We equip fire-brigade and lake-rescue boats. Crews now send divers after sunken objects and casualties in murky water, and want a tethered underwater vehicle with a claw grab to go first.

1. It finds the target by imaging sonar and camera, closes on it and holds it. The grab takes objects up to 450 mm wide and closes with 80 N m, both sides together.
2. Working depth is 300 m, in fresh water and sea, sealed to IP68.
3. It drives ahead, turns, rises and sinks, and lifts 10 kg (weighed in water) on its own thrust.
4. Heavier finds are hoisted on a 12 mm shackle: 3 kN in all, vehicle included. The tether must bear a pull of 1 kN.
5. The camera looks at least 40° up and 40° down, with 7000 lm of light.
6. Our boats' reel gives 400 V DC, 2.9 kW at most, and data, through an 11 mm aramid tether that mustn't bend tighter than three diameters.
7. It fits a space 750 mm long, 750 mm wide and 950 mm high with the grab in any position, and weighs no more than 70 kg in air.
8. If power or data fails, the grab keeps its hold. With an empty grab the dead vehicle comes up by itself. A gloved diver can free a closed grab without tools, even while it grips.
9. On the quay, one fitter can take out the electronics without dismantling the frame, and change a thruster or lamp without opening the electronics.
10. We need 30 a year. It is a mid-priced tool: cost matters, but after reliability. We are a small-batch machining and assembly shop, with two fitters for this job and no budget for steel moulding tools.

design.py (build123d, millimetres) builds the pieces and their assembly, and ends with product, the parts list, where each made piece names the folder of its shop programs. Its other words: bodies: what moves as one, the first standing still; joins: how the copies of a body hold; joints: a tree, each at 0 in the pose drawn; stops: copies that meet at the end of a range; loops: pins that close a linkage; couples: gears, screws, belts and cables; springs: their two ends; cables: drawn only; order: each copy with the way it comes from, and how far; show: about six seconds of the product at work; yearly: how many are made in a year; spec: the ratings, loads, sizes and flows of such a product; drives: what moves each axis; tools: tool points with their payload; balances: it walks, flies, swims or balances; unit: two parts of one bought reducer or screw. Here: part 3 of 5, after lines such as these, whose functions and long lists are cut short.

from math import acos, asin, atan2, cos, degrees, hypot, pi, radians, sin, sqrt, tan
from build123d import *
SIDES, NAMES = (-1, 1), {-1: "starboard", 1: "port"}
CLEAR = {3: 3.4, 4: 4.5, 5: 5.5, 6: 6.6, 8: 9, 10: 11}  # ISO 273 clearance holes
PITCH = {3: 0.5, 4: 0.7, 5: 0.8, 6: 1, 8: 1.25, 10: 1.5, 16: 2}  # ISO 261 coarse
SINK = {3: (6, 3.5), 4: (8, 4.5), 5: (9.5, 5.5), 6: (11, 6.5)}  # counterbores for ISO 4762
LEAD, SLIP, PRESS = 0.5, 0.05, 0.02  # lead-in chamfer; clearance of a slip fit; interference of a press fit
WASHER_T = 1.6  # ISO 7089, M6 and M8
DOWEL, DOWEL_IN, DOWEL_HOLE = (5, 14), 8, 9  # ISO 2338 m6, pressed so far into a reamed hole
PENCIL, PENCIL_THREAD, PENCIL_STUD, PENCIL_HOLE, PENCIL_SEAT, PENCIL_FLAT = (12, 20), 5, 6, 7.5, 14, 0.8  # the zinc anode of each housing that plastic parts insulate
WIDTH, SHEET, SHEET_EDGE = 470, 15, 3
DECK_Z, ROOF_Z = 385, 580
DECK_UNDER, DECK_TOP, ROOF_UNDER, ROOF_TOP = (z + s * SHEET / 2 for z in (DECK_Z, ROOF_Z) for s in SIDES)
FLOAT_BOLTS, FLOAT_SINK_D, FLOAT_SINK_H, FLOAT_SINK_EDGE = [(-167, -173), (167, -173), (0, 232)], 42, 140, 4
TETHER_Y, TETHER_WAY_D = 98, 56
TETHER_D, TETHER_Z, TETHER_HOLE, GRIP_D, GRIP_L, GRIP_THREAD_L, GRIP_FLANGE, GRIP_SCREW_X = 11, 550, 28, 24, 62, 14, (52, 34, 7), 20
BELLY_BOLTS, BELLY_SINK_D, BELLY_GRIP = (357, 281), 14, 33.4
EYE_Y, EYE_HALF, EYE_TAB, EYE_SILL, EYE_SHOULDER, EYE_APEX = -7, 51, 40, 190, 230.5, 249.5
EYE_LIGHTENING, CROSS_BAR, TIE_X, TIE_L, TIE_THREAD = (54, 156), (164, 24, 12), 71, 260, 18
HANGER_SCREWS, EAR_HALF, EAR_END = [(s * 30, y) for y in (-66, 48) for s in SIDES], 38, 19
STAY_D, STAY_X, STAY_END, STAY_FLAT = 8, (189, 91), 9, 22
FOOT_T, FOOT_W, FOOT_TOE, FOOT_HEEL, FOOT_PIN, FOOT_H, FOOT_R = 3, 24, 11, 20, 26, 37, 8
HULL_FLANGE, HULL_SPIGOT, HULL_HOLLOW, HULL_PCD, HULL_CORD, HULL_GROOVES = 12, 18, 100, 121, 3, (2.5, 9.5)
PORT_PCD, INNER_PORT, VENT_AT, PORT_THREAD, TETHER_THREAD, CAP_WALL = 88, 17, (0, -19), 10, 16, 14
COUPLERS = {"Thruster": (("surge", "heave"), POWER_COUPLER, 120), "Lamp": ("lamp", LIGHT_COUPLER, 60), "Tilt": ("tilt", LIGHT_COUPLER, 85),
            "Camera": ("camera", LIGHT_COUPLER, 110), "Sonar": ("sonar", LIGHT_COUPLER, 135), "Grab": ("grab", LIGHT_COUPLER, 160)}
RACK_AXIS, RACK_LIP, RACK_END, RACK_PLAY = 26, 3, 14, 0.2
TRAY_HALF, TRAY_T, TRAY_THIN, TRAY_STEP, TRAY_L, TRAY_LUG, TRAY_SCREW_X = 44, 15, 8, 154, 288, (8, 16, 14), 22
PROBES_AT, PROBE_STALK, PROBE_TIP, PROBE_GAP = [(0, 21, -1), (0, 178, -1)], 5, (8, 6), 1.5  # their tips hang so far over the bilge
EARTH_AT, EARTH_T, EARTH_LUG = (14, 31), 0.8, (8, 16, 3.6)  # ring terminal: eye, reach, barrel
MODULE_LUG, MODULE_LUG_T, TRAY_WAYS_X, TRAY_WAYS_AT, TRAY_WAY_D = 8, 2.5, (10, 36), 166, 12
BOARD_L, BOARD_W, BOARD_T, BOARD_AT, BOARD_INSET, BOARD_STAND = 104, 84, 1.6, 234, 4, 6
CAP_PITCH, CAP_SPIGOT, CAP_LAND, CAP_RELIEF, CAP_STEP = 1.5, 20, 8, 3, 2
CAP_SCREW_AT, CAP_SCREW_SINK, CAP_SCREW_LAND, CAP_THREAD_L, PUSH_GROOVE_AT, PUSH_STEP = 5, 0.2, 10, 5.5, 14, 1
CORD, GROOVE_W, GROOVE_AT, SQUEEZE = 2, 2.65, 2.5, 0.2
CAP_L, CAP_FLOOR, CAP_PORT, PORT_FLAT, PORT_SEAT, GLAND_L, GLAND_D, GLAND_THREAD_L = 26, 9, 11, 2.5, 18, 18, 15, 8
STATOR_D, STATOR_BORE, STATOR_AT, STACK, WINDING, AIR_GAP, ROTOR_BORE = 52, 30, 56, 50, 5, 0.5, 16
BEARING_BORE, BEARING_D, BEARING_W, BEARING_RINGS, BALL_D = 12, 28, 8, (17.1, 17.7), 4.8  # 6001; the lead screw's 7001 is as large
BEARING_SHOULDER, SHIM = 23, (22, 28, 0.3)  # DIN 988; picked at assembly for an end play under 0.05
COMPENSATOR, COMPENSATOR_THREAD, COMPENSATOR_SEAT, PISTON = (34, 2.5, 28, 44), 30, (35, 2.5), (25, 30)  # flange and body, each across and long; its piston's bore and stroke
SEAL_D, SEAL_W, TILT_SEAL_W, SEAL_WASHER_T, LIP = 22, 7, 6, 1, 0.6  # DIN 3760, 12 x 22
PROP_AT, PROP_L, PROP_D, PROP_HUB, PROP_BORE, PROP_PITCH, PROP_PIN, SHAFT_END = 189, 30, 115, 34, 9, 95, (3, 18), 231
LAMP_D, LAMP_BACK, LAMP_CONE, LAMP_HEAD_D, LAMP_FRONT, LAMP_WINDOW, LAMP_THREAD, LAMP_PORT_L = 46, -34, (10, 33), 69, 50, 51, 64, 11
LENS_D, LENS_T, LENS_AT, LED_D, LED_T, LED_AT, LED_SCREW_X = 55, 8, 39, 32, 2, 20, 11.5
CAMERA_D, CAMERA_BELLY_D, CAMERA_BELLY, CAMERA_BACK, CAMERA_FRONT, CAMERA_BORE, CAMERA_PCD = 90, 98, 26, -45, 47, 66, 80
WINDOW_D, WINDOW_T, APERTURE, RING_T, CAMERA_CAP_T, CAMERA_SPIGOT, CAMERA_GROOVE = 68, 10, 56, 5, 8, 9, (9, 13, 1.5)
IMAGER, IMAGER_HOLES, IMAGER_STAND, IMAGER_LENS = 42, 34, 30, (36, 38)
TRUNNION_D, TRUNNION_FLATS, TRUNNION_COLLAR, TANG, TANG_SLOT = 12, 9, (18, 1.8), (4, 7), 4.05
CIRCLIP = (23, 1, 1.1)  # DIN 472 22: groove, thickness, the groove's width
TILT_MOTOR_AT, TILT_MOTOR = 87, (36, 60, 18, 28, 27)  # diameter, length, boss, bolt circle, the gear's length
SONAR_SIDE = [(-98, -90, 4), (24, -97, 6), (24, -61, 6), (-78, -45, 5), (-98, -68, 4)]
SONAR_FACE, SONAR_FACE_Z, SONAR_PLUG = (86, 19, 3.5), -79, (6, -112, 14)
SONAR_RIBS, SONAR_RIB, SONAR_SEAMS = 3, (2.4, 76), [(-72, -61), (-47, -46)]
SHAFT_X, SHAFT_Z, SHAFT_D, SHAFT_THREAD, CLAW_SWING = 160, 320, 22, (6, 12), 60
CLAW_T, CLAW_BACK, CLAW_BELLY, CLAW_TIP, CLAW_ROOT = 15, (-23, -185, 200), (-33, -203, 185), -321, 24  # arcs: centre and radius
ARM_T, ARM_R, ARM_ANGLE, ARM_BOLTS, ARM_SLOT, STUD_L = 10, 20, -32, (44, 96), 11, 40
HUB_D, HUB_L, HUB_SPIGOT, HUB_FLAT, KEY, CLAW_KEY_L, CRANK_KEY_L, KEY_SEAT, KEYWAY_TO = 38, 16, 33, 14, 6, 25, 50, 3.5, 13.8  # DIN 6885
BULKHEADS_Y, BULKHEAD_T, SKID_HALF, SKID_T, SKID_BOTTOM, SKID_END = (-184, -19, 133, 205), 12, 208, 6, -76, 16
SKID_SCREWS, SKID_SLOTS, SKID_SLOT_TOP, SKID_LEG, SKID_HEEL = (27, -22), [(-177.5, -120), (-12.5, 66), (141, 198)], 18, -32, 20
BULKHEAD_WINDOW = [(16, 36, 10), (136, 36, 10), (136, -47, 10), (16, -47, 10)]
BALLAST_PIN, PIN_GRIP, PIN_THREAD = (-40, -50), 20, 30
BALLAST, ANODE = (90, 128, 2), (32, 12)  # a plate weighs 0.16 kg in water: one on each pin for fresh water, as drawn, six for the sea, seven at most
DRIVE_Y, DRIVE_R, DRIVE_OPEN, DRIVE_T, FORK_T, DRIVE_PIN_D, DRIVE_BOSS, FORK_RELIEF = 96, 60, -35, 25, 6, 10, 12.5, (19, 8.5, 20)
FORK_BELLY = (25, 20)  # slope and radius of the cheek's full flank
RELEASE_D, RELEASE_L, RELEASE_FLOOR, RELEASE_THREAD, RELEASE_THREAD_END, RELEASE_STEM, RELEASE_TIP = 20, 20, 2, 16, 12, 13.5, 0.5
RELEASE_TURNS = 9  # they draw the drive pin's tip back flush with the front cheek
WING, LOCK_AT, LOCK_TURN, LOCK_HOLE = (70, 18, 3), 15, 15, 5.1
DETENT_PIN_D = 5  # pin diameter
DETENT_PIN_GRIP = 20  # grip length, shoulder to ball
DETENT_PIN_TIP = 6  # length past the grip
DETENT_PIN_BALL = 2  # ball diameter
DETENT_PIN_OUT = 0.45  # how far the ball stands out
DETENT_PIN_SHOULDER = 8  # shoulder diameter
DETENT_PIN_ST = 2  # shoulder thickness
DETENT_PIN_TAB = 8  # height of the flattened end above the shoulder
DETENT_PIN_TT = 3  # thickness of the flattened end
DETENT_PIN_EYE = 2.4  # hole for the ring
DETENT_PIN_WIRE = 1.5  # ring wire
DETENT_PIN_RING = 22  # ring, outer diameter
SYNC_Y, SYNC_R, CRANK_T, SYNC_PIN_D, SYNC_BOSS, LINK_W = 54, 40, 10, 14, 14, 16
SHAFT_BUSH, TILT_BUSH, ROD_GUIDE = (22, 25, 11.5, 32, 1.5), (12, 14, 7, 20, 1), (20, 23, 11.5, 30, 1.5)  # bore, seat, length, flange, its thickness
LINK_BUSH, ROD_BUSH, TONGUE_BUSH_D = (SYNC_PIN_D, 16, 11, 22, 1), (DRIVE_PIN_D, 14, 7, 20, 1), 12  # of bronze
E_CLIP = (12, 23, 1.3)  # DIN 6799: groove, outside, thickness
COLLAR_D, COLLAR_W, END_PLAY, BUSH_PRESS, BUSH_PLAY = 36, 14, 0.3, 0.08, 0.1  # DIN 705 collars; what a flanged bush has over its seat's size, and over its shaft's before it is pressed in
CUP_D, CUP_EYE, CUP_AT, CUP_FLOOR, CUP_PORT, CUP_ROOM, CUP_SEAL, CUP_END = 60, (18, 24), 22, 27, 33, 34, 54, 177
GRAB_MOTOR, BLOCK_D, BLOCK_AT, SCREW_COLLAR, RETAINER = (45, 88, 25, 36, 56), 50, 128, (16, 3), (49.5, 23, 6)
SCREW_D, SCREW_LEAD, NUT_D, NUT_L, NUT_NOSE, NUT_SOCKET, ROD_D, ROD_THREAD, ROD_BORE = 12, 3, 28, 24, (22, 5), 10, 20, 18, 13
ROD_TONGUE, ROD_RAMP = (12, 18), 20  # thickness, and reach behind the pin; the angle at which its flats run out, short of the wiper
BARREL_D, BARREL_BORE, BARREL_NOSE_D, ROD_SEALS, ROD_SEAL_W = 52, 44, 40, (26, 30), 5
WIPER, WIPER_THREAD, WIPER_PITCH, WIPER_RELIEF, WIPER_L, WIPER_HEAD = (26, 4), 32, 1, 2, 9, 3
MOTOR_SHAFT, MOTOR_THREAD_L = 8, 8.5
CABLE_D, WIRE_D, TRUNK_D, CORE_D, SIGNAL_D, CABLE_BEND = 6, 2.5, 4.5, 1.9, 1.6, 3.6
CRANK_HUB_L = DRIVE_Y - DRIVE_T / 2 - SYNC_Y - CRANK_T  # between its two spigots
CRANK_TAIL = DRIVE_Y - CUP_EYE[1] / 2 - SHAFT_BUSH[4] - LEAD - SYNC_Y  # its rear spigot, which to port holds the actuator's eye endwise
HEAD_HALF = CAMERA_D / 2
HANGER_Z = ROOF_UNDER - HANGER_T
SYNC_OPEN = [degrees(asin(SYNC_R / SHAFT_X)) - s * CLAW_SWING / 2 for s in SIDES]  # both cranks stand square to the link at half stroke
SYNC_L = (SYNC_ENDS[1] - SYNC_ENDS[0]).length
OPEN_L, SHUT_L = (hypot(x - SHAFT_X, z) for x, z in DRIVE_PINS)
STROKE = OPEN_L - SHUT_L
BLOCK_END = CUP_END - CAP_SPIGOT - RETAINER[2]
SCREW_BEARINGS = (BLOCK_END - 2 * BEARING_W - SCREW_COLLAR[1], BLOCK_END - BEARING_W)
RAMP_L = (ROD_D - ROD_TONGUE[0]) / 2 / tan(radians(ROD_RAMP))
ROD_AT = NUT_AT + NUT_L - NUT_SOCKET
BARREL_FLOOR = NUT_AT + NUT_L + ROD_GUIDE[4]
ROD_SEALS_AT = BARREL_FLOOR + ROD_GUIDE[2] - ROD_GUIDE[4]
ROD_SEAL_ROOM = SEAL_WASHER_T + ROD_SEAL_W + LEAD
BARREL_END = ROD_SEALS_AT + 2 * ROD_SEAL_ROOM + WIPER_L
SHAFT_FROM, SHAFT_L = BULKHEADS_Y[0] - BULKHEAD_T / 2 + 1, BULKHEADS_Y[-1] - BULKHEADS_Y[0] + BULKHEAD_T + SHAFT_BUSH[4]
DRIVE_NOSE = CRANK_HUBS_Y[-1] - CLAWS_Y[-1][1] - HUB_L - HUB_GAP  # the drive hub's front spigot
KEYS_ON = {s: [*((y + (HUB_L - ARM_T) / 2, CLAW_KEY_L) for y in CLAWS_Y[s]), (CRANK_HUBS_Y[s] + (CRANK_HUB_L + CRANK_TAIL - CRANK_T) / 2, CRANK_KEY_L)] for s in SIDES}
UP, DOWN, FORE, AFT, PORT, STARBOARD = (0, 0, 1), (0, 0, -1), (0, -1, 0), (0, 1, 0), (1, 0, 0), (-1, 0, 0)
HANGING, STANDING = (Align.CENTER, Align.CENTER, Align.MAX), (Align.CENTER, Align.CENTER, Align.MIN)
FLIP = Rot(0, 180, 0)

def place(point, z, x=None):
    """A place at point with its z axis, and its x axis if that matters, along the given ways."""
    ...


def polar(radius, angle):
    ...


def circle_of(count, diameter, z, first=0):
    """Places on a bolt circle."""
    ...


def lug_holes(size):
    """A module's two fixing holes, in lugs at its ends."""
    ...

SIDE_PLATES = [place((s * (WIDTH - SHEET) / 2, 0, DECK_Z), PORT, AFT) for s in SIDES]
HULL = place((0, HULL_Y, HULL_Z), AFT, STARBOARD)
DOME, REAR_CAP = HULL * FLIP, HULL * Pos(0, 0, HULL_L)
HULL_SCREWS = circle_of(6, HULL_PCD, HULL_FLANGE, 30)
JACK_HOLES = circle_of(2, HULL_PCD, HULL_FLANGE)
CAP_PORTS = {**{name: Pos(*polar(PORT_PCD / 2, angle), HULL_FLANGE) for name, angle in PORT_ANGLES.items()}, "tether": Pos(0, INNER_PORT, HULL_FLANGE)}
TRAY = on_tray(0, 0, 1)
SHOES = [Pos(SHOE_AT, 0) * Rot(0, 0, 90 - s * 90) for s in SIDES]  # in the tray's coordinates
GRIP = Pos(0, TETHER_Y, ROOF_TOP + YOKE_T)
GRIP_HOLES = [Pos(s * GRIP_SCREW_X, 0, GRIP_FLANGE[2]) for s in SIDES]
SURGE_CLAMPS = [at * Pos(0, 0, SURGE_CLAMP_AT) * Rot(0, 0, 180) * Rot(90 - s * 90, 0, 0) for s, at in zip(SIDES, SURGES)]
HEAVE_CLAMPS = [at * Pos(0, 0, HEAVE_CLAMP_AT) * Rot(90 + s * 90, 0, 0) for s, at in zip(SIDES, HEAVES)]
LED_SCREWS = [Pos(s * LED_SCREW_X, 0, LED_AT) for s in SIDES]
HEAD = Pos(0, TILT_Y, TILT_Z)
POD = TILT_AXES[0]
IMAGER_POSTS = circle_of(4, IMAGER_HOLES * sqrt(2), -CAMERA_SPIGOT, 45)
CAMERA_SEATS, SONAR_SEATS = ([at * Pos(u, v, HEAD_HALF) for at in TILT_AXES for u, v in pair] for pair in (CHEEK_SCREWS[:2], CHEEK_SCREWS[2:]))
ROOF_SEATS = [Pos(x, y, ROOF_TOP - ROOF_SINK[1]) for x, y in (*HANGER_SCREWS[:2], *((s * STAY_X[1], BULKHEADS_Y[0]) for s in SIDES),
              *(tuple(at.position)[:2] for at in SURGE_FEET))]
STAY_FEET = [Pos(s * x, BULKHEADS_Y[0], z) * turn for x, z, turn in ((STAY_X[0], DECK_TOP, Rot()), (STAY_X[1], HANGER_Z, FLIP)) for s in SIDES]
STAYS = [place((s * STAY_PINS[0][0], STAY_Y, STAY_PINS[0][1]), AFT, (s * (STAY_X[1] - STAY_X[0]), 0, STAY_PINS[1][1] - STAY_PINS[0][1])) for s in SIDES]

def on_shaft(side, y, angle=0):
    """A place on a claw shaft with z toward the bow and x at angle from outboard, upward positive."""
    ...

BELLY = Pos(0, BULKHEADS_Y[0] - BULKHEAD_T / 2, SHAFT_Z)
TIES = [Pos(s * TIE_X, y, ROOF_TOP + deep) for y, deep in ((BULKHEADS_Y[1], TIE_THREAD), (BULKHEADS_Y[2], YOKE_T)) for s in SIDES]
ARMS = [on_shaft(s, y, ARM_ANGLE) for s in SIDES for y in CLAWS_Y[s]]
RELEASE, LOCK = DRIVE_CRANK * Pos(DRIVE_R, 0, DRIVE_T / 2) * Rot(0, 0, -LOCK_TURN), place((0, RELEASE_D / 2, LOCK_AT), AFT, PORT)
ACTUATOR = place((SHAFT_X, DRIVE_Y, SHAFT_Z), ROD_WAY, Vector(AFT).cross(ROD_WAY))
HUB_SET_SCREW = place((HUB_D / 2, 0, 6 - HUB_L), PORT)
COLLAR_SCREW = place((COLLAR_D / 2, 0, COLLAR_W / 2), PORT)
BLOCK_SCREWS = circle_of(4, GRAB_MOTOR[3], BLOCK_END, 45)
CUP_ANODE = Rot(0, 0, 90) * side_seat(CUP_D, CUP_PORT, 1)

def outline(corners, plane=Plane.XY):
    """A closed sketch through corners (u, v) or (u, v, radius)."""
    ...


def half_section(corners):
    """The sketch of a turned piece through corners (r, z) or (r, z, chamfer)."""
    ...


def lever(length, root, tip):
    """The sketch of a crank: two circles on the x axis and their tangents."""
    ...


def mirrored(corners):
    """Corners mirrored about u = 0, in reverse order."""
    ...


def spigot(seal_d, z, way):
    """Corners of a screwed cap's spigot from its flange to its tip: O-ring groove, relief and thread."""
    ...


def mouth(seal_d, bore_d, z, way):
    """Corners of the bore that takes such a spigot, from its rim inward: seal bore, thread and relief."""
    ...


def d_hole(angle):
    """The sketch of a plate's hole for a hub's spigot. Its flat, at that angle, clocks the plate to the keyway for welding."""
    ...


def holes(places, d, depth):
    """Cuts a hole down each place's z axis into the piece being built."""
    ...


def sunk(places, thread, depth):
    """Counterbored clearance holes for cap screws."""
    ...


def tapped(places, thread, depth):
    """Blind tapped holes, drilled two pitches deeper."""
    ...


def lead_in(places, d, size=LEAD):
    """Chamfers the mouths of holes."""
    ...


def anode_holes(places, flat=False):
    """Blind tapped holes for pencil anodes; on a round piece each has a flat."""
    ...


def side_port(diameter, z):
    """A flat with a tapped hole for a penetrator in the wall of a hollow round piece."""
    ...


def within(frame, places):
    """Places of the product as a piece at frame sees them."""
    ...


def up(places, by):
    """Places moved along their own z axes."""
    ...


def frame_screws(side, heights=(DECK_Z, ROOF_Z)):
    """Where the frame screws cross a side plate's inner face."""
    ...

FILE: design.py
def make_skid_side():
    """A comb, through whose gaps the claws and the release's wing swing; the heels of its long legs clear their nuts. u is the product's y."""
    fore, aft, top = BULKHEADS_Y[0] - SKID_END, BULKHEADS_Y[-1] + SKID_END, DECK_UNDER - SHAFT_Z
    bottoms, comb = (SKID_LEG, SKID_BOTTOM, SKID_BOTTOM, SKID_LEG), []
    for k, (start, end) in enumerate(SKID_SLOTS):
        comb += [(start, bottoms[k], SKID_HEEL if k else 4), (start, SKID_SLOT_TOP, 6), (end, SKID_SLOT_TOP, 6), (end, bottoms[k + 1], 4)]
    with BuildPart() as side:
        extrude(outline([(aft, top), (fore, top), (fore, SKID_LEG, 4), *comb, (aft, SKID_LEG, 4)]), SKID_T / 2, both=True)
        holes([Pos(y, v, SKID_T / 2) for y in BULKHEADS_Y for v in SKID_SCREWS] + [Pos(*BALLAST_PIN, SKID_T / 2)], CLEAR[6], SKID_T)
        holes([Pos(y, sum(SKID_SCREWS) / 2, SKID_T / 2) for y in BULKHEADS_Y], DOWEL[0], SKID_T)
    return side.part


def make_ballast():
    """A trim plate, lying in the corner between deck and bulkhead. More of them stack inboard, clear of the claws."""
    aft, top = BULKHEADS_Y[1] - BULKHEAD_T / 2 - 0.5, DECK_UNDER - SHAFT_Z - 0.5
    with BuildPart() as weight:
        with BuildSketch():
            with Locations((aft, top)):
                RectangleRounded(*BALLAST[:2], 5, align=Align.MAX)
        extrude(amount=BALLAST[2] / 2, both=True)
        holes([Pos(*BALLAST_PIN, BALLAST[2] / 2)], CLEAR[6], BALLAST[2])
    return weight.part


def make_claw():
    """A sickle between two arcs, with a straight root under its arm."""
    (bu, bv, back), (iu, iv, belly) = CLAW_BACK, CLAW_BELLY
    root = lambda along, across: Vector(along, across).rotate(Axis.Z, ARM_ANGLE)
    on = lambda u, v, radius, angle: Vector(u, v) + Vector(polar(radius, angle))
    outer_tip, inner_tip = on(bu, bv, back, degrees(asin((CLAW_TIP - bv) / back))), on(iu, iv, belly, degrees(asin((CLAW_TIP + 6 - iv) / belly)))
    outer_root, inner_root = on(bu, bv, back, 90 + ARM_ANGLE), on(iu, iv, belly, 80 + ARM_ANGLE)
    with BuildPart() as claw:
        with BuildSketch() as sickle:
            with BuildLine():
                RadiusArc(outer_root, outer_tip, back)
                Line(outer_tip, inner_tip)
                RadiusArc(inner_tip, inner_root, -belly)
                Polyline(inner_root, root(CLAW_ROOT, -ARM_R), root(CLAW_ROOT, ARM_R + 3), outer_root)
            make_face()
            fillet(sickle.vertices().sort_by(Axis.Y)[:2], 3)
            fillet(sickle.vertices().sort_by_distance((0, 0, 0))[:2], 5)
        extrude(amount=CLAW_T / 2, both=True)
        holes([Pos(root(along, 0)) * Pos(0, 0, CLAW_T / 2) for along in ARM_BOLTS], 10, CLAW_T)
    return claw.part


def make_claw_arm():
    """Turned over for the other row."""
    with BuildPart() as arm:
        with BuildSketch():
            add(lever(ARM_BOLTS[1] + 2, ARM_R + 2, ARM_R - 3))
            add(d_hole(-90 - ARM_ANGLE), mode=Mode.SUBTRACT)
            with Locations((sum(ARM_BOLTS) / 2, 0)):
                SlotCenterToCenter(ARM_BOLTS[1] - ARM_BOLTS[0], ARM_SLOT, mode=Mode.SUBTRACT)
        extrude(amount=ARM_T)
    return arm.part


def hub_profile(front, body, back=0, stock=0):
    """A hub as turned, with stock for reaming in its bore."""
    bore, spigot, outer, end = SHAFT_D / 2 - stock, HUB_SPIGOT / 2, HUB_D / 2, -body - back
    tail = [(spigot, end, LEAD), (spigot, -body), (outer, -body)] if back else [(outer, end, LEAD)]
    return [(bore, end, LEAD + stock), *tail, (outer, 0), (spigot, 0), (spigot, front, LEAD), (bore, front, LEAD + stock)]


def hub(front, body, back=0, flat=180):
    """A keyed hub. Its spigots have flats for the plates that are welded on them; a set screw over the key holds it endwise."""
    with BuildPart() as part:
        revolve(half_section(hub_profile(front, body, back)), Axis.Z)
        for angle, z, long in [(flat, 0, front)] + [(180, -body - back, back)] * bool(back):
            with Locations(Rot(0, 0, angle) * Pos(HUB_FLAT, 0, z)):
                Box(HUB_D, HUB_D, long, align=(Align.MIN, Align.CENTER, Align.MIN), mode=Mode.SUBTRACT)
        Box(KEYWAY_TO, KEY, 2 * (front + body + back), align=(Align.MIN, Align.CENTER, Align.CENTER), mode=Mode.SUBTRACT)
        holes([HUB_SET_SCREW], 5, HUB_D / 2)
    return part.part


def make_hub():
    return hub(ARM_T, HUB_L)


def make_crank_hub():
    """Carries the port sync crank, and holds the actuator's eye endwise."""
    return hub(CRANK_T, CRANK_HUB_L, CRANK_TAIL, -CLAW_SWING)


def make_drive_hub():
    """Carries the drive cheeks and the starboard sync crank, so the port row's torque passes no key here.
    Its front spigot reaches under the link, and leads the link's pull into the shaft nearer to the bulkhead."""
    return hub(DRIVE_NOSE, CRANK_HUB_L, CRANK_TAIL, -CLAW_SWING)


def make_sync_crank():
    """Sits on the drive hub's front spigot to starboard, and on the crank hub's rear one to port."""
    with BuildPart() as crank:
        extrude(lever(SYNC_R, ARM_R + 2, SYNC_BOSS) - d_hole(SYNC_OPEN[1]), CRANK_T)
        holes([Pos(SYNC_R, 0, CRANK_T)], SYNC_PIN_D, CRANK_T)
    return crank.part


def make_drive_cheek():
    """Two of them make the fork round the actuator's rod; a hollow in one flank clears the rod's ramp, and the other flank is fuller for it."""
    (back, across, radius), (slope, belly), root = FORK_RELIEF, FORK_BELLY, ARM_R + 2
    boss = Vector(DRIVE_R, 0)
    low, high = (boss + Vector(polar(DRIVE_BOSS, angle)) for angle in (slope - 90, 90))
    knee = (low.X - (root + low.Y) / tan(radians(slope)), -root, 0)
    with BuildPart() as cheek:
        with BuildSketch() as plan:
            with BuildLine():
                ThreePointArc((0, root), (-root, 0), (0, -root))
                Polyline((0, -root), knee, low)
                RadiusArc(low, high, -DRIVE_BOSS)
                Line(high, (0, root))
            make_face()
            fillet(plan.vertices().sort_by_distance(knee)[0], belly)
            add(d_hole(-DRIVE_OPEN), mode=Mode.SUBTRACT)
            with Locations((DRIVE_R - back, across + radius)):
                Circle(radius, mode=Mode.SUBTRACT)
        extrude(amount=FORK_T)
        holes([Pos(DRIVE_R, 0, FORK_T)], ROD_BUSH[1], FORK_T)
    return cheek.part


def make_fork_spacer():
    """Sets the fork's gap."""
    return make_ring(HUB_SPIGOT + 0.1, HUB_D, DRIVE_T - 2 * FORK_T)


def make_sync_link():
    ends = [Pos(s * SYNC_L / 2, 0) for s in SIDES]
    with BuildPart() as link:
        with BuildSketch() as plan:
            Rectangle(SYNC_L, LINK_W)
            with Locations(*ends):
                Circle(SYNC_BOSS)
            fillet(plan.vertices().filter_by(lambda v: abs(abs(v.Y) - LINK_W / 2) < 0.01), SYNC_BOSS)
        extrude(amount=CRANK_T)
        holes(up(ends, CRANK_T), LINK_BUSH[1], CRANK_T)
        lead_in([at * FLIP for at in ends], LINK_BUSH[1])
    return link.part


def make_sync_pin():
    """A headed pin with a groove for a DIN 6799 clip."""
    head, shank, root, grip = SYNC_PIN_D / 2 + 2, (SYNC_PIN_D - SLIP) / 2, E_CLIP[0] / 2, CRANK_T + LINK_BUSH[2] + END_PLAY
    clip = grip + E_CLIP[2] + 0.2
    with BuildPart() as pin:
        revolve(half_section([(0, -3), (head, -3, LEAD), (head, 0), (shank, 0), (shank, grip), (root, grip), (root, clip), (shank, clip), (shank, clip + 1.7, LEAD), (0, clip + 1.7)]), Axis.Z)
    return pin.part


def make_drive_pin():
    """Frees the claws of a dead vehicle, even while they grip: a diver pulls the lock pin, and nine turns of the wing screw this pin out of the rod.
    With 2400 N locked in, that takes 4 to 6.5 N m."""
    tip = -FORK_T - RELEASE_TURNS * PITCH[RELEASE_THREAD]
    shank, crest, stem, seat = (DRIVE_PIN_D - SLIP) / 2, RELEASE_THREAD / 2, RELEASE_STEM / 2, RELEASE_L + LEAD
    with BuildPart() as pin:
        revolve(half_section([(0, tip), (shank, tip, RELEASE_TIP), (shank, RELEASE_FLOOR), (crest, RELEASE_FLOOR, 1), (crest, RELEASE_THREAD_END, 1), (stem, RELEASE_THREAD_END),
                              (stem, seat), (shank, seat), (shank, seat + WING[2], 1), (0, seat + WING[2])]), Axis.Z)
        holes([LOCK], LOCK_HOLE, RELEASE_D)
    return pin.part


def make_release_wing():
    with BuildPart() as wing:
        with BuildSketch():
            SlotOverall(*WING[:2])
            Circle(DRIVE_PIN_D / 2 + 0.1, mode=Mode.SUBTRACT)
        extrude(amount=WING[2])
    return wing.part


def make_release_sleeve():
    """The drive pin's nut and front bearing. Drawing the pin presses it onto its cheek. The lock pin's hole is drilled with the drive pin screwed home."""
    bore, seat, outer, crest = DRIVE_PIN_D / 2, ROD_BUSH[1] / 2 + PRESS, RELEASE_D / 2, RELEASE_THREAD / 2
    with BuildPart() as sleeve:
        revolve(half_section([(bore, -FORK_T), (seat, -FORK_T, LEAD), (seat, 0), (outer, 0), (outer, RELEASE_L, LEAD), (crest, RELEASE_L), (crest, RELEASE_FLOOR + CAP_RELIEF),
                              (crest + 0.2, RELEASE_FLOOR + CAP_RELIEF), (crest + 0.2, RELEASE_FLOOR), (bore, RELEASE_FLOOR)]), Axis.Z)
        holes([LOCK], LOCK_HOLE, RELEASE_D)
    return sleeve.part

def claw_shaft(side):
    radius = (SHAFT_D - SLIP) / 2
    with BuildPart() as shaft:
        revolve(half_section([(0, 0), (radius, 0, 1), (radius, SHAFT_L, 1), (0, SHAFT_L)]), Axis.Z)
        with BuildSketch(Plane.YZ.offset(SHAFT_D / 2 - KEY_SEAT)):
            for y, length in KEYS_ON[side]:
                with Locations((0, y - SHAFT_FROM)):
                    SlotOverall(length, KEY, rotation=90)
        extrude(amount=KEY_SEAT, mode=Mode.SUBTRACT)
        tapped([Pos(0, 0, SHAFT_L)], *SHAFT_THREAD)
    return shaft.part


def make_starboard_shaft():
    return claw_shaft(-1)


def make_port_shaft():
    return claw_shaft(1)


def cup_profile():
    """The actuator's cup as turned, before its eye is milled."""
    room, motor = (GRAB_MOTOR[0] + 1.5) / 2, BLOCK_AT - GRAB_MOTOR[1] - 1
    return [(0, -CUP_EYE[0]), (CUP_D / 2, -CUP_EYE[0]), (CUP_D / 2, CUP_END, LEAD), *mouth(CUP_SEAL, BLOCK_D, CUP_END, -1), (BLOCK_D / 2, BLOCK_AT),
            (room, BLOCK_AT), (room, motor), (CUP_ROOM / 2, motor), (CUP_ROOM / 2, CUP_FLOOR), (0, CUP_FLOOR)]


def make_actuator_cup():
    """Holds the motor, and hangs by its eye on the port claw shaft."""
    eye, wide = CUP_EYE
    half = [(eye, -eye, eye - 1), (eye, CUP_AT, 10), (CUP_D, CUP_AT), (CUP_D, CUP_END + 1)]
    with BuildPart() as cup:
        revolve(half_section(cup_profile()), Axis.Z)
        extrude(outline(half + mirrored(half), Plane.XZ), CUP_D, both=True, mode=Mode.INTERSECT)
        with Locations(*[(0, s * (wide + CUP_D) / 2, CUP_AT) for s in SIDES]):
            Box(CUP_D, CUP_D, 2 * CUP_AT, align=HANGING, mode=Mode.SUBTRACT)
        holes([place((0, wide / 2, 0), AFT)], SHAFT_BUSH[1], wide)
        lead_in([place((0, s * wide / 2, 0), (0, s, 0)) for s in SIDES], SHAFT_BUSH[1])
        side_port(CUP_D, CUP_PORT)
        anode_holes([CUP_ANODE], flat=True)
    return cup.part


def make_bearing_block():
    """Carries the motor on one face and the lead screw's two bearings in the other."""
    boss = (GRAB_MOTOR[2] + 0.1) / 2
    with BuildPart() as block:
        revolve(half_section([(boss, BLOCK_AT, LEAD), ((BLOCK_D - SLIP) / 2, BLOCK_AT, LEAD), ((BLOCK_D - SLIP) / 2, BLOCK_END, LEAD), (BEARING_D / 2, BLOCK_END, LEAD),
                              (BEARING_D / 2, SCREW_BEARINGS[0] - SHIM[2]), (boss, SCREW_BEARINGS[0] - SHIM[2])]), Axis.Z)
        holes(BLOCK_SCREWS, CLEAR[3], BLOCK_END - BLOCK_AT)
    return block.part


def make_bearing_retainer():
    """The barrel clamps its rim, so the rod's pull passes no screw."""
    with BuildPart() as ring:
        Cylinder(RETAINER[0] / 2, RETAINER[2], align=STANDING)
        holes([Pos(0, 0, RETAINER[2])], RETAINER[1], RETAINER[2])
        holes(up(BLOCK_SCREWS, RETAINER[2] - BLOCK_END), CLEAR[3], RETAINER[2])
    return ring.part


def make_actuator_barrel():
    """Its flange stands clear of the cup, so that its spigot clamps retainer and bearing block. Each rod seal's washer has a shoulder of its own."""
    wiper, nose, flange, step = BARREL_END - WIPER_L, BARREL_FLOOR + 6, CUP_END + END_PLAY, ROD_SEALS_AT + ROD_SEAL_ROOM
    inner, outer, crest = ROD_SEALS[0] / 2, ROD_SEALS[1] / 2, WIPER_THREAD / 2
    outside = [(BARREL_NOSE_D / 2, BARREL_END, 1), (BARREL_NOSE_D / 2, nose + 6), (BARREL_D / 2, nose), (BARREL_D / 2, CUP_END + 10), (CUP_D / 2, CUP_END + 6), (CUP_D / 2, flange, LEAD),
               ((CUP_SEAL - SLIP) / 2, flange)]
    inside = [(BARREL_BORE / 2, CUP_END - CAP_SPIGOT, LEAD), (BARREL_BORE / 2, BARREL_FLOOR), (ROD_GUIDE[1] / 2, BARREL_FLOOR, LEAD), (ROD_GUIDE[1] / 2, ROD_SEALS_AT),
              (inner, ROD_SEALS_AT), (inner, step, LEAD), (outer, step), (outer, wiper, 0.4), (crest + 0.2, wiper), (crest + 0.2, wiper + WIPER_RELIEF), (crest, wiper + WIPER_RELIEF), (crest, BARREL_END)]
    with BuildPart() as barrel:
        revolve(half_section(outside + spigot(CUP_SEAL, CUP_END, -1)[1:] + inside), Axis.Z)
    return barrel.part


def make_wiper_nut():
    """Keeps the rod seals in, and holds the wiper."""
    bore, crest, head, floor = ROD_D / 2 + 0.2, WIPER_THREAD / 2, BARREL_NOSE_D / 2 - 1, WIPER_HEAD - WIPER[1]
    with BuildPart() as nut:
        revolve(half_section([(bore, -WIPER_L, LEAD), (crest, -WIPER_L, 0.8), (crest, -WIPER_RELIEF), (crest - 0.8, -WIPER_RELIEF), (crest - 0.8, 0), (head, 0),
                              (head, WIPER_HEAD, LEAD), (WIPER[0] / 2, WIPER_HEAD, 0.3), (WIPER[0] / 2, floor), (bore, floor)]), Axis.Z)
        holes(circle_of(2, WIPER_THREAD, WIPER_HEAD), 3, 1.8)
    return nut.part


def rod_profile():
    """The actuator's rod as turned, from its threaded end."""
    radius, crest, end, deep = (ROD_D - SLIP) / 2, ROD_THREAD / 2, OPEN_L - ROD_AT + DRIVE_BOSS, STROKE + 6
    return [(ROD_BORE / 2, 0), (crest, 0, 1), (crest, NUT_SOCKET - CAP_RELIEF), (crest - 1.1, NUT_SOCKET - CAP_RELIEF), (crest - 1.1, NUT_SOCKET), (radius, NUT_SOCKET, LEAD),
            (radius, end, 3), (0, end), (0, deep), (ROD_BORE / 2, deep)]


def make_actuator_rod():
    """The tongue's flats run out in ramps, with rounded and polished edges, which lead the seals' lips onto the rod."""
    (thick, back), pin = ROD_TONGUE, OPEN_L - ROD_AT
    flat = [(thick / 2, pin + DRIVE_BOSS), (thick / 2, pin - back), (ROD_D / 2, pin - back - RAMP_L), (ROD_D / 2, pin + DRIVE_BOSS)]
    with BuildPart() as rod:
        revolve(half_section(rod_profile()), Axis.Z)
        for side in (flat, mirrored(flat)):
            extrude(outline(side, Plane.YZ), ROD_D, both=True, mode=Mode.SUBTRACT)
        holes([place((0, thick / 2, pin), AFT)], TONGUE_BUSH_D, thick)
    return rod.part


# ================================================================ bought parts
def hexagon(across_flats, z=0):
    with BuildSketch(Plane.XY.offset(z)) as sketch:
        RegularPolygon(across_flats / 2, 6, major_radius=False)
    return sketch.sketch


def make_ring(bore, outside, height, edge=0):
    """A washer, a bearing's ring, a pin or a glass."""
    with BuildPart() as ring:
        Cylinder(outside / 2, height, align=STANDING)
        if edge:
            chamfer(ring.edges().filter_by(GeomType.CIRCLE), edge)
        if bore:
            holes([Pos(0, 0, height)], bore, height)
    return ring.part


def make_thrust_ring(outer):
    with BuildPart() as ring:
        add(make_ring(BEARING_RINGS[1], BEARING_D, BEARING_W, 0.3) if outer else make_ring(BEARING_BORE, BEARING_RINGS[0], BEARING_W))
        with Locations((0, 0, BEARING_W / 2)):
            Torus((BEARING_BORE + BEARING_D) / 4, BALL_D / 2 + 0.1 * outer, mode=Mode.SUBTRACT if outer else Mode.ADD)
    return ring.part


def socket_screw(d, length, head, key, top, deep):
    with BuildPart() as screw:
        revolve(half_section([(0, -length), (d / 2, -length, 0.1 * d), *head, (0, top)]), Axis.Z)
        extrude(hexagon(key, top), -deep, mode=Mode.SUBTRACT)
    return screw.part


def make_cap_screw(d, length):
    head, key = {3: (5.5, 2.5), 4: (7, 3), 5: (8.5, 4), 6: (10, 5)}[d]
    return socket_screw(d, length, [(d / 2, 0), (head / 2, 0), (head / 2, d, 0.08 * d)], key, d, 0.55 * d)


def make_button_screw(d, length):
    head, high, key = {4: (7.6, 2.2, 2.5), 6: (10.5, 3.3, 4)}[d]
    return socket_screw(d, length, [(d / 2, 0), (head / 2, 0), (head / 2, 0.15 * high), (0.4 * head, 0.62 * high), (0.62 * key, high)], key, high, 0.6 * high)


def make_countersunk_screw(d, length):
    return socket_screw(d, length, [(d / 2, -0.62 * d), (1.12 * d, 0)], {3: 2, 4: 2.5}[d], 0, 0.45 * d)


def make_threaded_rod(d, length):
    with BuildPart() as rod:
        revolve(half_section([(0, -length), (d / 2, -length, 0.1 * d), (d / 2, 0), (0, 0)]), Axis.Z)
    return rod.part


def make_set_screw(d, length):
    return socket_screw(d, length, [(d / 2, 0)], d / 2, 0, 0.45 * d)


def make_hex_bolt(d, length):
    flats, high = {8: (13, 5.3), 10: (16, 6.4)}[d]
    with BuildPart() as bolt:
        extrude(hexagon(flats), high)
        revolve(half_section([(0, 0), (0.58 * flats, 0), (0.58 * flats, high, 0.09 * flats), (0, high)]), Axis.Z, mode=Mode.INTERSECT)
        revolve(half_section([(0, -length), (d / 2, -length, 0.6), (d / 2, 0), (0, 0)]), Axis.Z)
    return bolt.part


def make_lock_nut(d):
    flats, body, high = {6: (10, 5.2, 7), 8: (13, 6.8, 9.2), 10: (16, 8.4, 11.4)}[d]
    with BuildPart() as nut:
        extrude(hexagon(flats), body)
        Cylinder(0.46 * flats, high, align=STANDING)
        holes([Pos(0, 0, high)], d, high)
    return nut.part


def make_standoff(length):
    with BuildPart() as post:
        extrude(hexagon(5.5), length)
        Cylinder(1.5, 6, align=HANGING)
        holes([Pos(0, 0, length)], 3, min(length - 0.5, 8))
    return post.part


def make_o_ring(bore, cord):
    with BuildPart() as ring:
        Torus((bore + cord) / 2, cord / 2)
    return ring.part


def make_lip_seal(bore, outside, width):
    """A shaft or rod seal, with its lip as it is before fitting; its open side is +z."""
    a, b = bore / 2, outside / 2
    with BuildPart() as seal:
        revolve(half_section([(a + 0.4, 0), (b, 0, 0.4), (b, width), (b - 1.2, width), (b - 1.2, 2), (a + 1.6, 2), (a + 1.4, width - 0.5), (a + 0.2, width - 0.5), (a - LIP, width - 1.5), (a + 0.4, 2)]), Axis.Z)
    return seal.part


def make_bush(size):
    """As it is before pressing, which closes its bore."""
    bore, seat, length, flange, thick = size[0] + BUSH_PLAY, *size[1:]
    with BuildPart() as bush:
        revolve(half_section([(bore / 2, thick, 0.3), (flange / 2, thick), (flange / 2, 0), ((seat + BUSH_PRESS) / 2, 0), ((seat + BUSH_PRESS) / 2, thick - length, LEAD), (bore / 2, thick - length)]), Axis.Z)
    return bush.part


def make_key(length):
    with BuildPart() as key:
        with BuildSketch():
            SlotOverall(length, KEY)
        extrude(amount=KEY)
    return key.part


def make_collar():
    with BuildPart() as collar:
        revolve(half_section([(SHAFT_D / 2, 0, LEAD), (COLLAR_D / 2, 0, 1), (COLLAR_D / 2, COLLAR_W, 1), (SHAFT_D / 2, COLLAR_W, LEAD)]), Axis.Z)
        holes([COLLAR_SCREW], 6, COLLAR_D / 2)
    return collar.part


def make_e_clip():
    root, outside, thick = E_CLIP
    with BuildPart() as clip:
        with BuildSketch():
            Circle(outside / 2)
            Circle(root / 2, mode=Mode.SUBTRACT)
            Rectangle(outside, 0.86 * root, align=(Align.MIN, Align.CENTER), mode=Mode.SUBTRACT)
        extrude(amount=thick)
    return clip.part


def make_detent_pin_pin():
    up, down = (Align.CENTER, Align.CENTER, Align.MIN), (Align.CENTER, Align.CENTER, Align.MAX)
    with BuildPart() as pin:
        Cylinder(DETENT_PIN_D / 2, DETENT_PIN_ST + DETENT_PIN_TAB, align=up)
        fillet(pin.edges().sort_by(Axis.Z)[-1], 0.8)
        with Locations((DETENT_PIN_TT / 2 + DETENT_PIN_D, 0, DETENT_PIN_ST), (-DETENT_PIN_TT / 2 - DETENT_PIN_D, 0, DETENT_PIN_ST)):  # flats at the end
            Box(2 * DETENT_PIN_D, 2 * DETENT_PIN_D, DETENT_PIN_TAB, align=up, mode=Mode.SUBTRACT)
        with Locations(Location((0, 0, DETENT_PIN_ST + DETENT_PIN_TAB - DETENT_PIN_EYE / 2 - 1.5), (0, 90, 0))):
            Cylinder(DETENT_PIN_EYE / 2, 2 * DETENT_PIN_D, mode=Mode.SUBTRACT)
        Cylinder(DETENT_PIN_SHOULDER / 2, DETENT_PIN_ST, align=up)
        chamfer(pin.edges().filter_by(GeomType.CIRCLE).group_by(SortBy.RADIUS)[-1], 0.3)
        Cylinder(DETENT_PIN_D / 2, DETENT_PIN_GRIP + DETENT_PIN_TIP, align=down)
        chamfer(pin.edges().sort_by(Axis.Z)[0], 0.15 * DETENT_PIN_D)
        with Locations((DETENT_PIN_D / 2 + DETENT_PIN_OUT - DETENT_PIN_BALL / 2, 0, -DETENT_PIN_GRIP - DETENT_PIN_BALL / 2)):
            Sphere(DETENT_PIN_BALL / 2)
    return pin.part


def make_detent_pin_ring():
    with BuildPart() as ring:
        middle = DETENT_PIN_ST + DETENT_PIN_TAB - DETENT_PIN_EYE / 2 - 1.5 + (DETENT_PIN_RING - DETENT_PIN_WIRE) / 2
        with Locations(Location((0, 0, middle), (90, 0, 0))):
            Torus((DETENT_PIN_RING - DETENT_PIN_WIRE) / 2, DETENT_PIN_WIRE / 2)
    return ring.part


def make_circlip():
    """As it lies in its groove."""
    outer, lug = CIRCLIP[0] / 2, CIRCLIP[0] / 2 - 2.5
    with BuildPart() as clip:
        with BuildSketch():
            Circle(outer)
            Circle(lug, mode=Mode.SUBTRACT)
            with PolarLocations(lug, 2, -26, 104):
                Circle(1.9)
                Circle(1, mode=Mode.SUBTRACT)
            Rectangle(2 * outer, 4.6, align=(Align.MIN, Align.CENTER), mode=Mode.SUBTRACT)
        extrude(amount=CIRCLIP[1])
    return clip.part


def make_fitting(thread, body, length, bore=0):
    """What screws into a port on its own face seal: a penetrator or a sensor."""
    with BuildPart() as fitting:
        revolve(half_section([(bore / 2, -GLAND_THREAD_L), (thread / 2, -GLAND_THREAD_L, 0.6), (thread / 2, 0), (body / 2, 0), (body / 2, length / 2, 0.6),
                              (body / 2 - 2, length / 2), (body / 2 - 2, length, 0.6), (bore / 2, length)]), Axis.Z)
        with Locations(*[(s * (body - 1), 0, 2) for s in SIDES]):
            Box(body, body, length, align=STANDING, mode=Mode.SUBTRACT)
    return fitting.part


def keys(barrel, high, long, angles, play=0, mode=Mode.ADD):
    """The keys in a socket's barrel or, with play, their ways in a plug's nose."""
    with Locations(*[Rot(0, 0, angle) * Pos(0, barrel / 2 - 2 - play, high) for angle in angles]):
        Box(1.6 + play, 2, long, align=STANDING, mode=mode)


def make_socket(size):
    """A bulkhead socket on its own face seal. Its barrel is threaded for the plug's sleeve, and has a key inside."""
    thread, flats, high, barrel, long = size
    with BuildPart() as socket:
        revolve(half_section([(0, -GLAND_THREAD_L), (thread / 2, -GLAND_THREAD_L, 0.6), (thread / 2, 0), (barrel / 2, 0), (barrel / 2, high + long, LEAD), (0, high + long)]), Axis.Z)
        extrude(hexagon(flats), high)
        holes([Pos(0, 0, high + long)], barrel - 4, long - 4)
        keys(barrel, high, long, [0])
    return socket.part


def make_inlet(kind):
    """The half of a coupler that is moulded on a unit's lead. It has the pins, and a neck for its rack."""
    _, ((neck, body, high, barrel, long), _), angle = COUPLERS[kind]
    fore, aft = (high / 2 + s * (SHEET + RACK_PLAY) / 2 for s in SIDES)
    with BuildPart() as inlet:
        revolve(half_section([(0, 0), (body / 2, 0, 2), (body / 2, fore), (neck / 2, fore), (neck / 2, aft), (body / 2, aft), (body / 2, high), (barrel / 2, high),
                              (barrel / 2, high + long, LEAD), (0, high + long)]), Axis.Z)
        holes([Pos() * FLIP], CABLE_D + 0.2, GLAND_THREAD_L)
        holes([Pos(0, 0, high + long)], barrel - 4, long - 4)
        keys(barrel, high, long, [0, angle])
    return inlet.part


def make_plug(size, socket, cable, angles=(0,)):
    """Moulded on its lead; its nose has a keyway, and its sleeve locks it on the socket."""
    (sleeve, sleeve_l, tail, end), (_, _, high, barrel, long) = size, socket
    start, seat, nose = high + 1, high + long, barrel / 2 - 2.1
    with BuildPart() as plug:
        revolve(half_section([(0, high + 5), (nose, high + 5, LEAD), (nose, seat), (barrel / 2, seat), (barrel / 2, start), (sleeve / 2, start, LEAD), (sleeve / 2, start + sleeve_l, 1),
                              (tail / 2, start + sleeve_l), (tail / 2, end, 1.5), (0, end)]), Axis.Z)
        holes([Pos(0, 0, end)], cable + 0.2, GLAND_THREAD_L)
        keys(barrel, high, long, angles, 0.2, Mode.SUBTRACT)
    return plug.part


def make_line_plug(kind):
    """The live half of a coupler, on a tail from the rear cap. It has the sleeves for the pins."""
    _, (socket, size), angle = COUPLERS[kind]
    return make_plug(size, socket, CABLE_D, (0, angle))


def make_vent_plug():
    return socket_screw(PORT_THREAD, GLAND_THREAD_L, [(PORT_THREAD / 2, 0), (GLAND_D / 2, 0), (GLAND_D / 2, 6, 0.6)], 6, 6, 5)


def make_tether_grip():
    """A flanged socket with the tether's strength member potted in; its top is threaded for the fairlead."""
    long, wide, thick = GRIP_FLANGE
    with BuildPart() as grip:
        with BuildSketch():
            SlotOverall(long, wide)
        extrude(amount=thick)
        revolve(half_section([(0, 0), (GRIP_D / 2, 0), (GRIP_D / 2, GRIP_L, 1), (0, GRIP_L)]), Axis.Z)
        holes([Pos(0, 0, GRIP_L)], TETHER_D + 0.2, GRIP_L)
        holes(GRIP_HOLES, CLEAR[6], thick)
    return grip.part


def make_compensator():
    """A cylinder, open to the oil. Its piston stands at half stroke, with the sea and an undrawn spring behind it"""
    (flange, high, body, long), (bore, stroke), thread = COMPENSATOR, PISTON, COMPENSATOR_THREAD / 2
    with BuildPart() as cartridge:
        revolve(half_section([(0, -long), (body / 2, -long, LEAD), (body / 2, -GLAND_THREAD_L), (thread, -GLAND_THREAD_L, 0.6), (thread, 0), (flange / 2, 0),
                              (flange / 2, high, 0.6), (0, high)]), Axis.Z)
        holes([Pos(0, 0, -long) * FLIP], bore, stroke / 2 + 1)
        holes([Pos(0, 0, -1)], bore, long - stroke / 2 - 8)
        extrude(hexagon(12, high), -high - 1, mode=Mode.SUBTRACT)
    return cartridge.part


def make_stator():
    with BuildPart() as stack:
        Cylinder(STATOR_D / 2, STACK, align=STANDING)
        holes([Pos(0, 0, STACK)], STATOR_BORE, STACK)
        with Locations((0, 0, 0)), PolarLocations((STATOR_D + STATOR_BORE) / 4 - 0.5, 12):
            Cylinder(3, STACK, align=STANDING, mode=Mode.SUBTRACT)
    return stack.part


def make_windings():
    with BuildPart() as coils:
        for z in (-WINDING, STACK):
            revolve(half_section([(STATOR_BORE / 2 + 1, z, 1), (STATOR_D / 2 - 2.5, z, 1), (STATOR_D / 2 - 2.5, z + WINDING, 1), (STATOR_BORE / 2 + 1, z + WINDING, 1)]), Axis.Z)
        with PolarLocations((STATOR_D + STATOR_BORE) / 4 - 0.5, 12):
            Cylinder(2.4, STACK, align=STANDING)
    return coils.part


def make_propeller(hand):
    """Three wide-tipped blades of constant pitch; a slot in the hub takes the drive pin."""
    with BuildPart() as blade:
        for radius, chord, thick in ((12, 24, 5), (28, 36, 3.6), (44, 48, 2.4), (PROP_D / 2 + 1, 56, 1.6)):
            lead = -atan2(PROP_PITCH, 2 * pi * radius)
            with BuildSketch(Plane((radius, 0, PROP_L / 2), x_dir=(0, cos(lead), sin(lead)), z_dir=PORT)):
                Ellipse(chord / 2, thick / 2)
        loft()
        Cylinder(PROP_D / 2, PROP_L, align=STANDING, mode=Mode.INTERSECT)
        if hand > 0:
            mirror(about=Plane.XZ, mode=Mode.REPLACE)
    with BuildPart() as propeller:
        revolve(half_section([(0, 0), (PROP_HUB / 2, 0, 1), (PROP_HUB / 2, PROP_L, 3), (0, PROP_L)]), Axis.Z)
        with PolarLocations(0, 3):
            add(blade.part)
        holes([Pos(0, 0, PROP_L)], PROP_BORE, PROP_L)
        Box(PROP_PIN[1] + 1, PROP_PIN[0] + 0.1, 1.5 * PROP_PIN[0] + 0.2, align=STANDING, mode=Mode.SUBTRACT)
    return propeller.part


def make_gear_motor(size):
    """The case; its face is z = 0 and its shaft points to +z."""
    d, length, boss, pcd, gear = size
    with BuildPart() as case:
        revolve(half_section([(0, -length), (d / 2 - 2, -length, 1), (d / 2 - 2, 10 - length), (d / 2 - 0.5, 10 - length), (d / 2 - 0.5, -gear), (d / 2, -gear),
                              (d / 2, 0, LEAD), (boss / 2, 0), (boss / 2, 2), (0, 2)]), Axis.Z)
        holes([Pos(0, 0, 2)], MOTOR_SHAFT + 0.1, 12)
        holes(circle_of(4, pcd, 0, 45), 3, MOTOR_THREAD_L)
    return case.part


def make_gear_motor_shaft():
    end = TANG[1] + 2.2
    with BuildPart() as shaft:
        revolve(half_section([(0, -9.9), (MOTOR_SHAFT / 2, -9.9), (MOTOR_SHAFT / 2, end, LEAD), (0, end)]), Axis.Z)
        with Locations(*[(s * (TANG[0] + MOTOR_SHAFT) / 2, 0, end) for s in SIDES]):
            Box(MOTOR_SHAFT, MOTOR_SHAFT, TANG[1], align=HANGING, mode=Mode.SUBTRACT)
    return shaft.part


def make_lead_screw():
    start, collar, radius = BLOCK_AT + 2.5, SCREW_BEARINGS[0] + BEARING_W, SCREW_D / 2
    with BuildPart() as screw:
        revolve(half_section([(0, start), (radius, start, LEAD), (radius, collar), (SCREW_COLLAR[0] / 2, collar), (SCREW_COLLAR[0] / 2, SCREW_BEARINGS[1]), (radius, SCREW_BEARINGS[1]),
                              (radius, BLOCK_END + 1), (radius - 0.1, BLOCK_END + 1), (radius - 0.1, ROD_AT, 1), (0, ROD_AT)]), Axis.Z)
        with Locations((0, 0, start)):
            Box(TANG_SLOT, SCREW_D, TANG[1], align=STANDING, mode=Mode.SUBTRACT)
    return screw.part


def make_lead_nut():
    nose, long = NUT_NOSE
    with BuildPart() as nut:
        revolve(half_section([(SCREW_D / 2, 0), (nose / 2, 0, LEAD), (nose / 2, long), (NUT_D / 2, long, LEAD), (NUT_D / 2, NUT_L, LEAD), (ROD_THREAD / 2, NUT_L),
                              (ROD_THREAD / 2, NUT_L - NUT_SOCKET - 1), (SCREW_D / 2, NUT_L - NUT_SOCKET - 1)]), Axis.Z)
    return nut.part


def make_module(size):
    """A potted electronic module on a base plate with two lugs."""
    with BuildPart() as module:
        Box(*size, align=STANDING)
        fillet(module.edges().filter_by(Axis.Z), 2)
        Box(size[0] + 2 * MODULE_LUG, 12, MODULE_LUG_T, align=STANDING)
        holes(lug_holes(size), CLEAR[3], MODULE_LUG_T)
    return module.part


def make_earth_lug():
    eye, reach, barrel = EARTH_LUG
    with BuildPart() as lug:
        Cylinder(eye / 2, EARTH_T, align=STANDING)
        with Locations((reach / 2, 0)):
            Box(reach, barrel, EARTH_T, align=STANDING)
        with Locations(place((reach / 2, 0, barrel / 2 + EARTH_T / 2), PORT)):
            Cylinder(barrel / 2, reach / 2, align=STANDING)
        holes([Pos(0, 0, EARTH_T)], 4.3, EARTH_T)
    return lug.part


def make_grommet():
    neck = TRAY_WAY_D / 2
    with BuildPart() as grommet:
        revolve(half_section([(neck - 1.5, 2, LEAD), (neck + 1, 2, LEAD), (neck + 1, 0), (neck, 0), (neck, -TRAY_THIN), (neck + 1, -TRAY_THIN), (neck + 1, -TRAY_THIN - 2, LEAD),
                              (neck - 1.5, -TRAY_THIN - 2, LEAD)]), Axis.Z)
    return grommet.part


def make_leak_probe(length):
    """A sponge tip on a stalk with an M3 stud."""
    stalk, (tip, long) = PROBE_STALK / 2, PROBE_TIP
    with BuildPart() as probe:
        revolve(half_section([(0, -4), (1.5, -4, 0.3), (1.5, 0), (stalk, 0), (stalk, length - long), (tip / 2, length - long), (tip / 2, length, 1), (0, length)]), Axis.Z)
    return probe.part


def make_led_module():
    with BuildPart() as led:
        Cylinder(LED_D / 2, LED_T, align=STANDING)
        Cylinder(7.5, LED_T + 1.5, align=STANDING)
        holes(up(LED_SCREWS, LED_T - LED_AT), CLEAR[3], LED_T)
    return led.part


def make_reflector():
    throat, rim = LED_D / 2 + 1, LAMP_WINDOW / 2
    with BuildPart() as cone:
        revolve(half_section([(throat, LED_AT + LED_T), (rim, LENS_AT), (rim - 1, LENS_AT), (throat - 1.5, LED_AT + LED_T)]), Axis.Z)
    return cone.part


def make_camera_module():
    with BuildPart() as imager:
        Box(IMAGER, IMAGER, BOARD_T, align=STANDING)
        fillet(imager.edges().filter_by(Axis.Z), 3)
        revolve(half_section([(0, 0), (IMAGER_LENS[0] / 2, 0), (IMAGER_LENS[0] / 2, IMAGER_LENS[1], 1), (12, IMAGER_LENS[1]), (9, IMAGER_LENS[1] - 3), (0, IMAGER_LENS[1] - 2)]), Axis.Z)
        holes(up(IMAGER_POSTS, CAMERA_SPIGOT + BOARD_T), 3.2, BOARD_T)
    return imager.part


def sonar_face_sketch(rim):
    with BuildSketch(Plane.XZ.offset(-SONAR_SIDE[0][0])) as face:
        with Locations((0, SONAR_FACE_Z)):
            SlotOverall(SONAR_FACE[0] - 2 * rim, SONAR_FACE[1] - 2 * rim)
    return face.sketch


def make_sonar():
    """Ribbed over its receiving array; a step and a seam part its nose from its housing."""
    (plug_y, plug_z, plug_d), side = SONAR_PLUG, outline(SONAR_SIDE, Plane.YZ)
    low, high = Vector(0, *SONAR_SIDE[-1][:2]), Vector(0, *SONAR_SIDE[-2][:2])
    with BuildPart() as seams:
        for start, end in SONAR_SEAMS:
            with Locations((0, start, SONAR_FACE_Z)):
                Box(2 * CAMERA_D, end - start, CAMERA_D, align=(Align.CENTER, Align.MIN, Align.CENTER))
        extrude(Face(side.outer_wire().offset_2d(-1)), HEAD_HALF - 1, both=True, mode=Mode.SUBTRACT)
    with BuildPart() as sonar:
        extrude(side, HEAD_HALF, both=True)
        fillet(sonar.edges().filter_by(Plane.YZ), 2.5)
        add(seams.part, mode=Mode.SUBTRACT)
        with Locations(*[place(low + (high - low) * (k + 1) / (SONAR_RIBS + 1), PORT) for k in range(SONAR_RIBS)]):
            Cylinder(SONAR_RIB[0] / 2, SONAR_RIB[1])
        extrude(sonar_face_sketch(SONAR_FACE[2]), 1.5, both=True)
        with Locations((0, plug_y, plug_z)):
            Cylinder(plug_d / 2, 20, align=STANDING)
        holes(within(HEAD, SONAR_SEATS), 4, MOTOR_THREAD_L)
    return sonar.part


def make_sonar_face():
    """The moulded rim of the sonar's receiving array."""
    with BuildPart() as rim:
        extrude(sonar_face_sketch(0), 2.5)
        extrude(sonar_face_sketch(SONAR_FACE[2]), 2.5, mode=Mode.SUBTRACT)
    return rim.part


def make_anode():
    with BuildPart() as anode:
        revolve(half_section([(0, 0), (ANODE[0] / 2, 0), (ANODE[0] / 2, ANODE[1], 3), (0, ANODE[1])]), Axis.Z)
        sunk([Pos(0, 0, ANODE[1])], 6, ANODE[1])
    return anode.part


def make_pencil_anode():
    (d, long), stud = PENCIL, PENCIL_THREAD / 2
    with BuildPart() as anode:
        revolve(half_section([(0, -PENCIL_STUD), (stud, -PENCIL_STUD, LEAD), (stud, 0), (d / 2, 0), (d / 2, long, 1.5), (0, long)]), Axis.Z)
        extrude(hexagon(4, long), -4, mode=Mode.SUBTRACT)
    return anode.part


def make_ballast_pin():
    with BuildPart() as pin:
        revolve(half_section([(0, -PIN_THREAD), (3, -PIN_THREAD, 0.6), (3, 0), (5.5, 0), (5.5, 3, LEAD), (3, 3), (3, PIN_GRIP, 1), (0, PIN_GRIP)]), Axis.Z)
        holes([place((3, 0, PIN_GRIP - 4), PORT)], 3, 6)
    return pin.part


# ================================================================ where each copy sits
def each(frames, *places):
    """The given places in each of the frames."""
    return [frame * at for frame in frames for at in places]


def along(*heights):
    return [Pos(0, 0, z) for z in heights]


def on_roof(points, z):
    return [Pos(x, y, z) for x, y in points]


RING_AT = GROOVE_AT + GROOVE_W / 2
PUSH_RING_AT = PUSH_GROOVE_AT + GROOVE_W / 2
CLAMPS = SURGE_CLAMPS + HEAVE_CLAMPS
ARM_BOLT_SEATS = each(ARMS, *[Pos(r, 0, ARM_T) for r in ARM_BOLTS])
SHAFTS = [place((s * SHAFT_X, SHAFT_FROM, SHAFT_Z), AFT, UP) for s in SIDES]
BELLY_SEATS = each([BELLY], *[place((0, -BELLY_GRIP, z - SHAFT_Z), FORE) for z in BELLY_BOLTS])
ANODES = [place((0, BULKHEADS_Y[k] + BULKHEAD_T / 2, BELLY_BOLTS[1]), AFT) for k in (1, 2)] + up(SHAFTS, SHAFT_L)
BEHIND_BUSH = BULKHEAD_T / 2 + SHAFT_BUSH[4] + END_PLAY + COLLAR_W
COLLARS = [*(on_shaft(s, y, 90) for s in SIDES for y in (BULKHEADS_Y[1] - BULKHEAD_T / 2 - END_PLAY, BULKHEADS_Y[s < 0] + BEHIND_BUSH)),
           on_shaft(1, DRIVE_Y + CUP_EYE[1] / 2 + SHAFT_BUSH[4] + END_PLAY + COLLAR_W, 90)]
TIE_SEATS = [place((s * TIE_X, y, SHAFT_Z + BULKHEAD_WINDOW[0][1]), DOWN) for y in BULKHEADS_Y[1:3] for s in SIDES]
TILT_MOTOR_FACE, GRAB_MOTOR_FACE = POD * Pos(0, 0, TILT_MOTOR_AT) * FLIP, ACTUATOR * Pos(0, 0, BLOCK_AT)
LEAD_PORTS = [name for name in CAP_PORTS if name not in ("depth", "tether")]
HEAT_SHOES = each([REAR_CAP * TRAY], *SHOES)
AT = {
    "Starboard plate": SIDE_PLATES[:1], "Port plate": SIDE_PLATES[1:], "Lower deck": along(DECK_Z), "Upper deck": along(ROOF_Z), "Float": along(ROOF_TOP),

    "Frame screw": up(frame_screws(-1) + frame_screws(1), SHEET - SINK[6][1]),
    "Float washer": on_roof(FLOAT_BOLTS, ROOF_TOP + FLOAT_SINK_H), "Float bolt": on_roof(FLOAT_BOLTS, ROOF_TOP + FLOAT_SINK_H + 2),
    "Deck washer": each(on_roof(FLOAT_BOLTS, ROOF_UNDER), FLIP), "Float nut": each(on_roof(FLOAT_BOLTS, ROOF_UNDER - WASHER_T), FLIP),
    "Lifting eye": [place((0, EYE_Y, ROOF_UNDER), PORT, AFT)], "Hanger plate": along(ROOF_UNDER), "Roof washer": ROOF_SEATS, "Hanger screw": up(ROOF_SEATS[:2], WASHER_T),
    "Hanger nut": each(on_roof(HANGER_SCREWS[:2], HANGER_Z), FLIP), "Cross bar": [place((0, BULKHEADS_Y[1], ROOF_TOP), FORE, PORT)],
    "Tie rod": TIES, "Tie washer": TIE_SEATS, "Tie nut": up(TIE_SEATS, WASHER_T),
    "Stay foot": STAY_FEET, "Stay": STAYS, "Foot screw": up(STAY_FEET[:2], FOOT_T),
    "Head screw": up(ROOF_SEATS[2:4], WASHER_T), "Head nut": up(STAY_FEET[2:], FOOT_T),
    "Stay screw": each(STAY_FEET, place((0, FOOT_HEEL, FOOT_PIN), FORE)), "Stay nut": each(STAY_FEET, place((0, FOOT_HEEL + FOOT_T + 0.4 * STAY_D, FOOT_PIN), AFT)),

    "Hull tube": [HULL], "Dome": [DOME], "Rear cap": [REAR_CAP], "Hull screw": each([DOME, REAR_CAP], *HULL_SCREWS),
    "Hull O-ring": each([DOME, REAR_CAP], *along(*[-z - 2 for z in HULL_GROOVES])),
    "Hull penetrator": [REAR_CAP * CAP_PORTS[name] for name in LEAD_PORTS], "Tether socket": [REAR_CAP * CAP_PORTS["tether"]], "Tether plug": [REAR_CAP * CAP_PORTS["tether"]],
    "Tether yoke": along(ROOF_TOP), "Yoke screw": each(on_roof(HANGER_SCREWS[2:], HANGER_Z), FLIP), "Tether grip": [GRIP], "Grip screw": each([GRIP], *GRIP_HOLES),
    "Fairlead": on_roof([(0, TETHER_Y)], ROOF_TOP), "Hull anode": each([REAR_CAP], *JACK_HOLES),
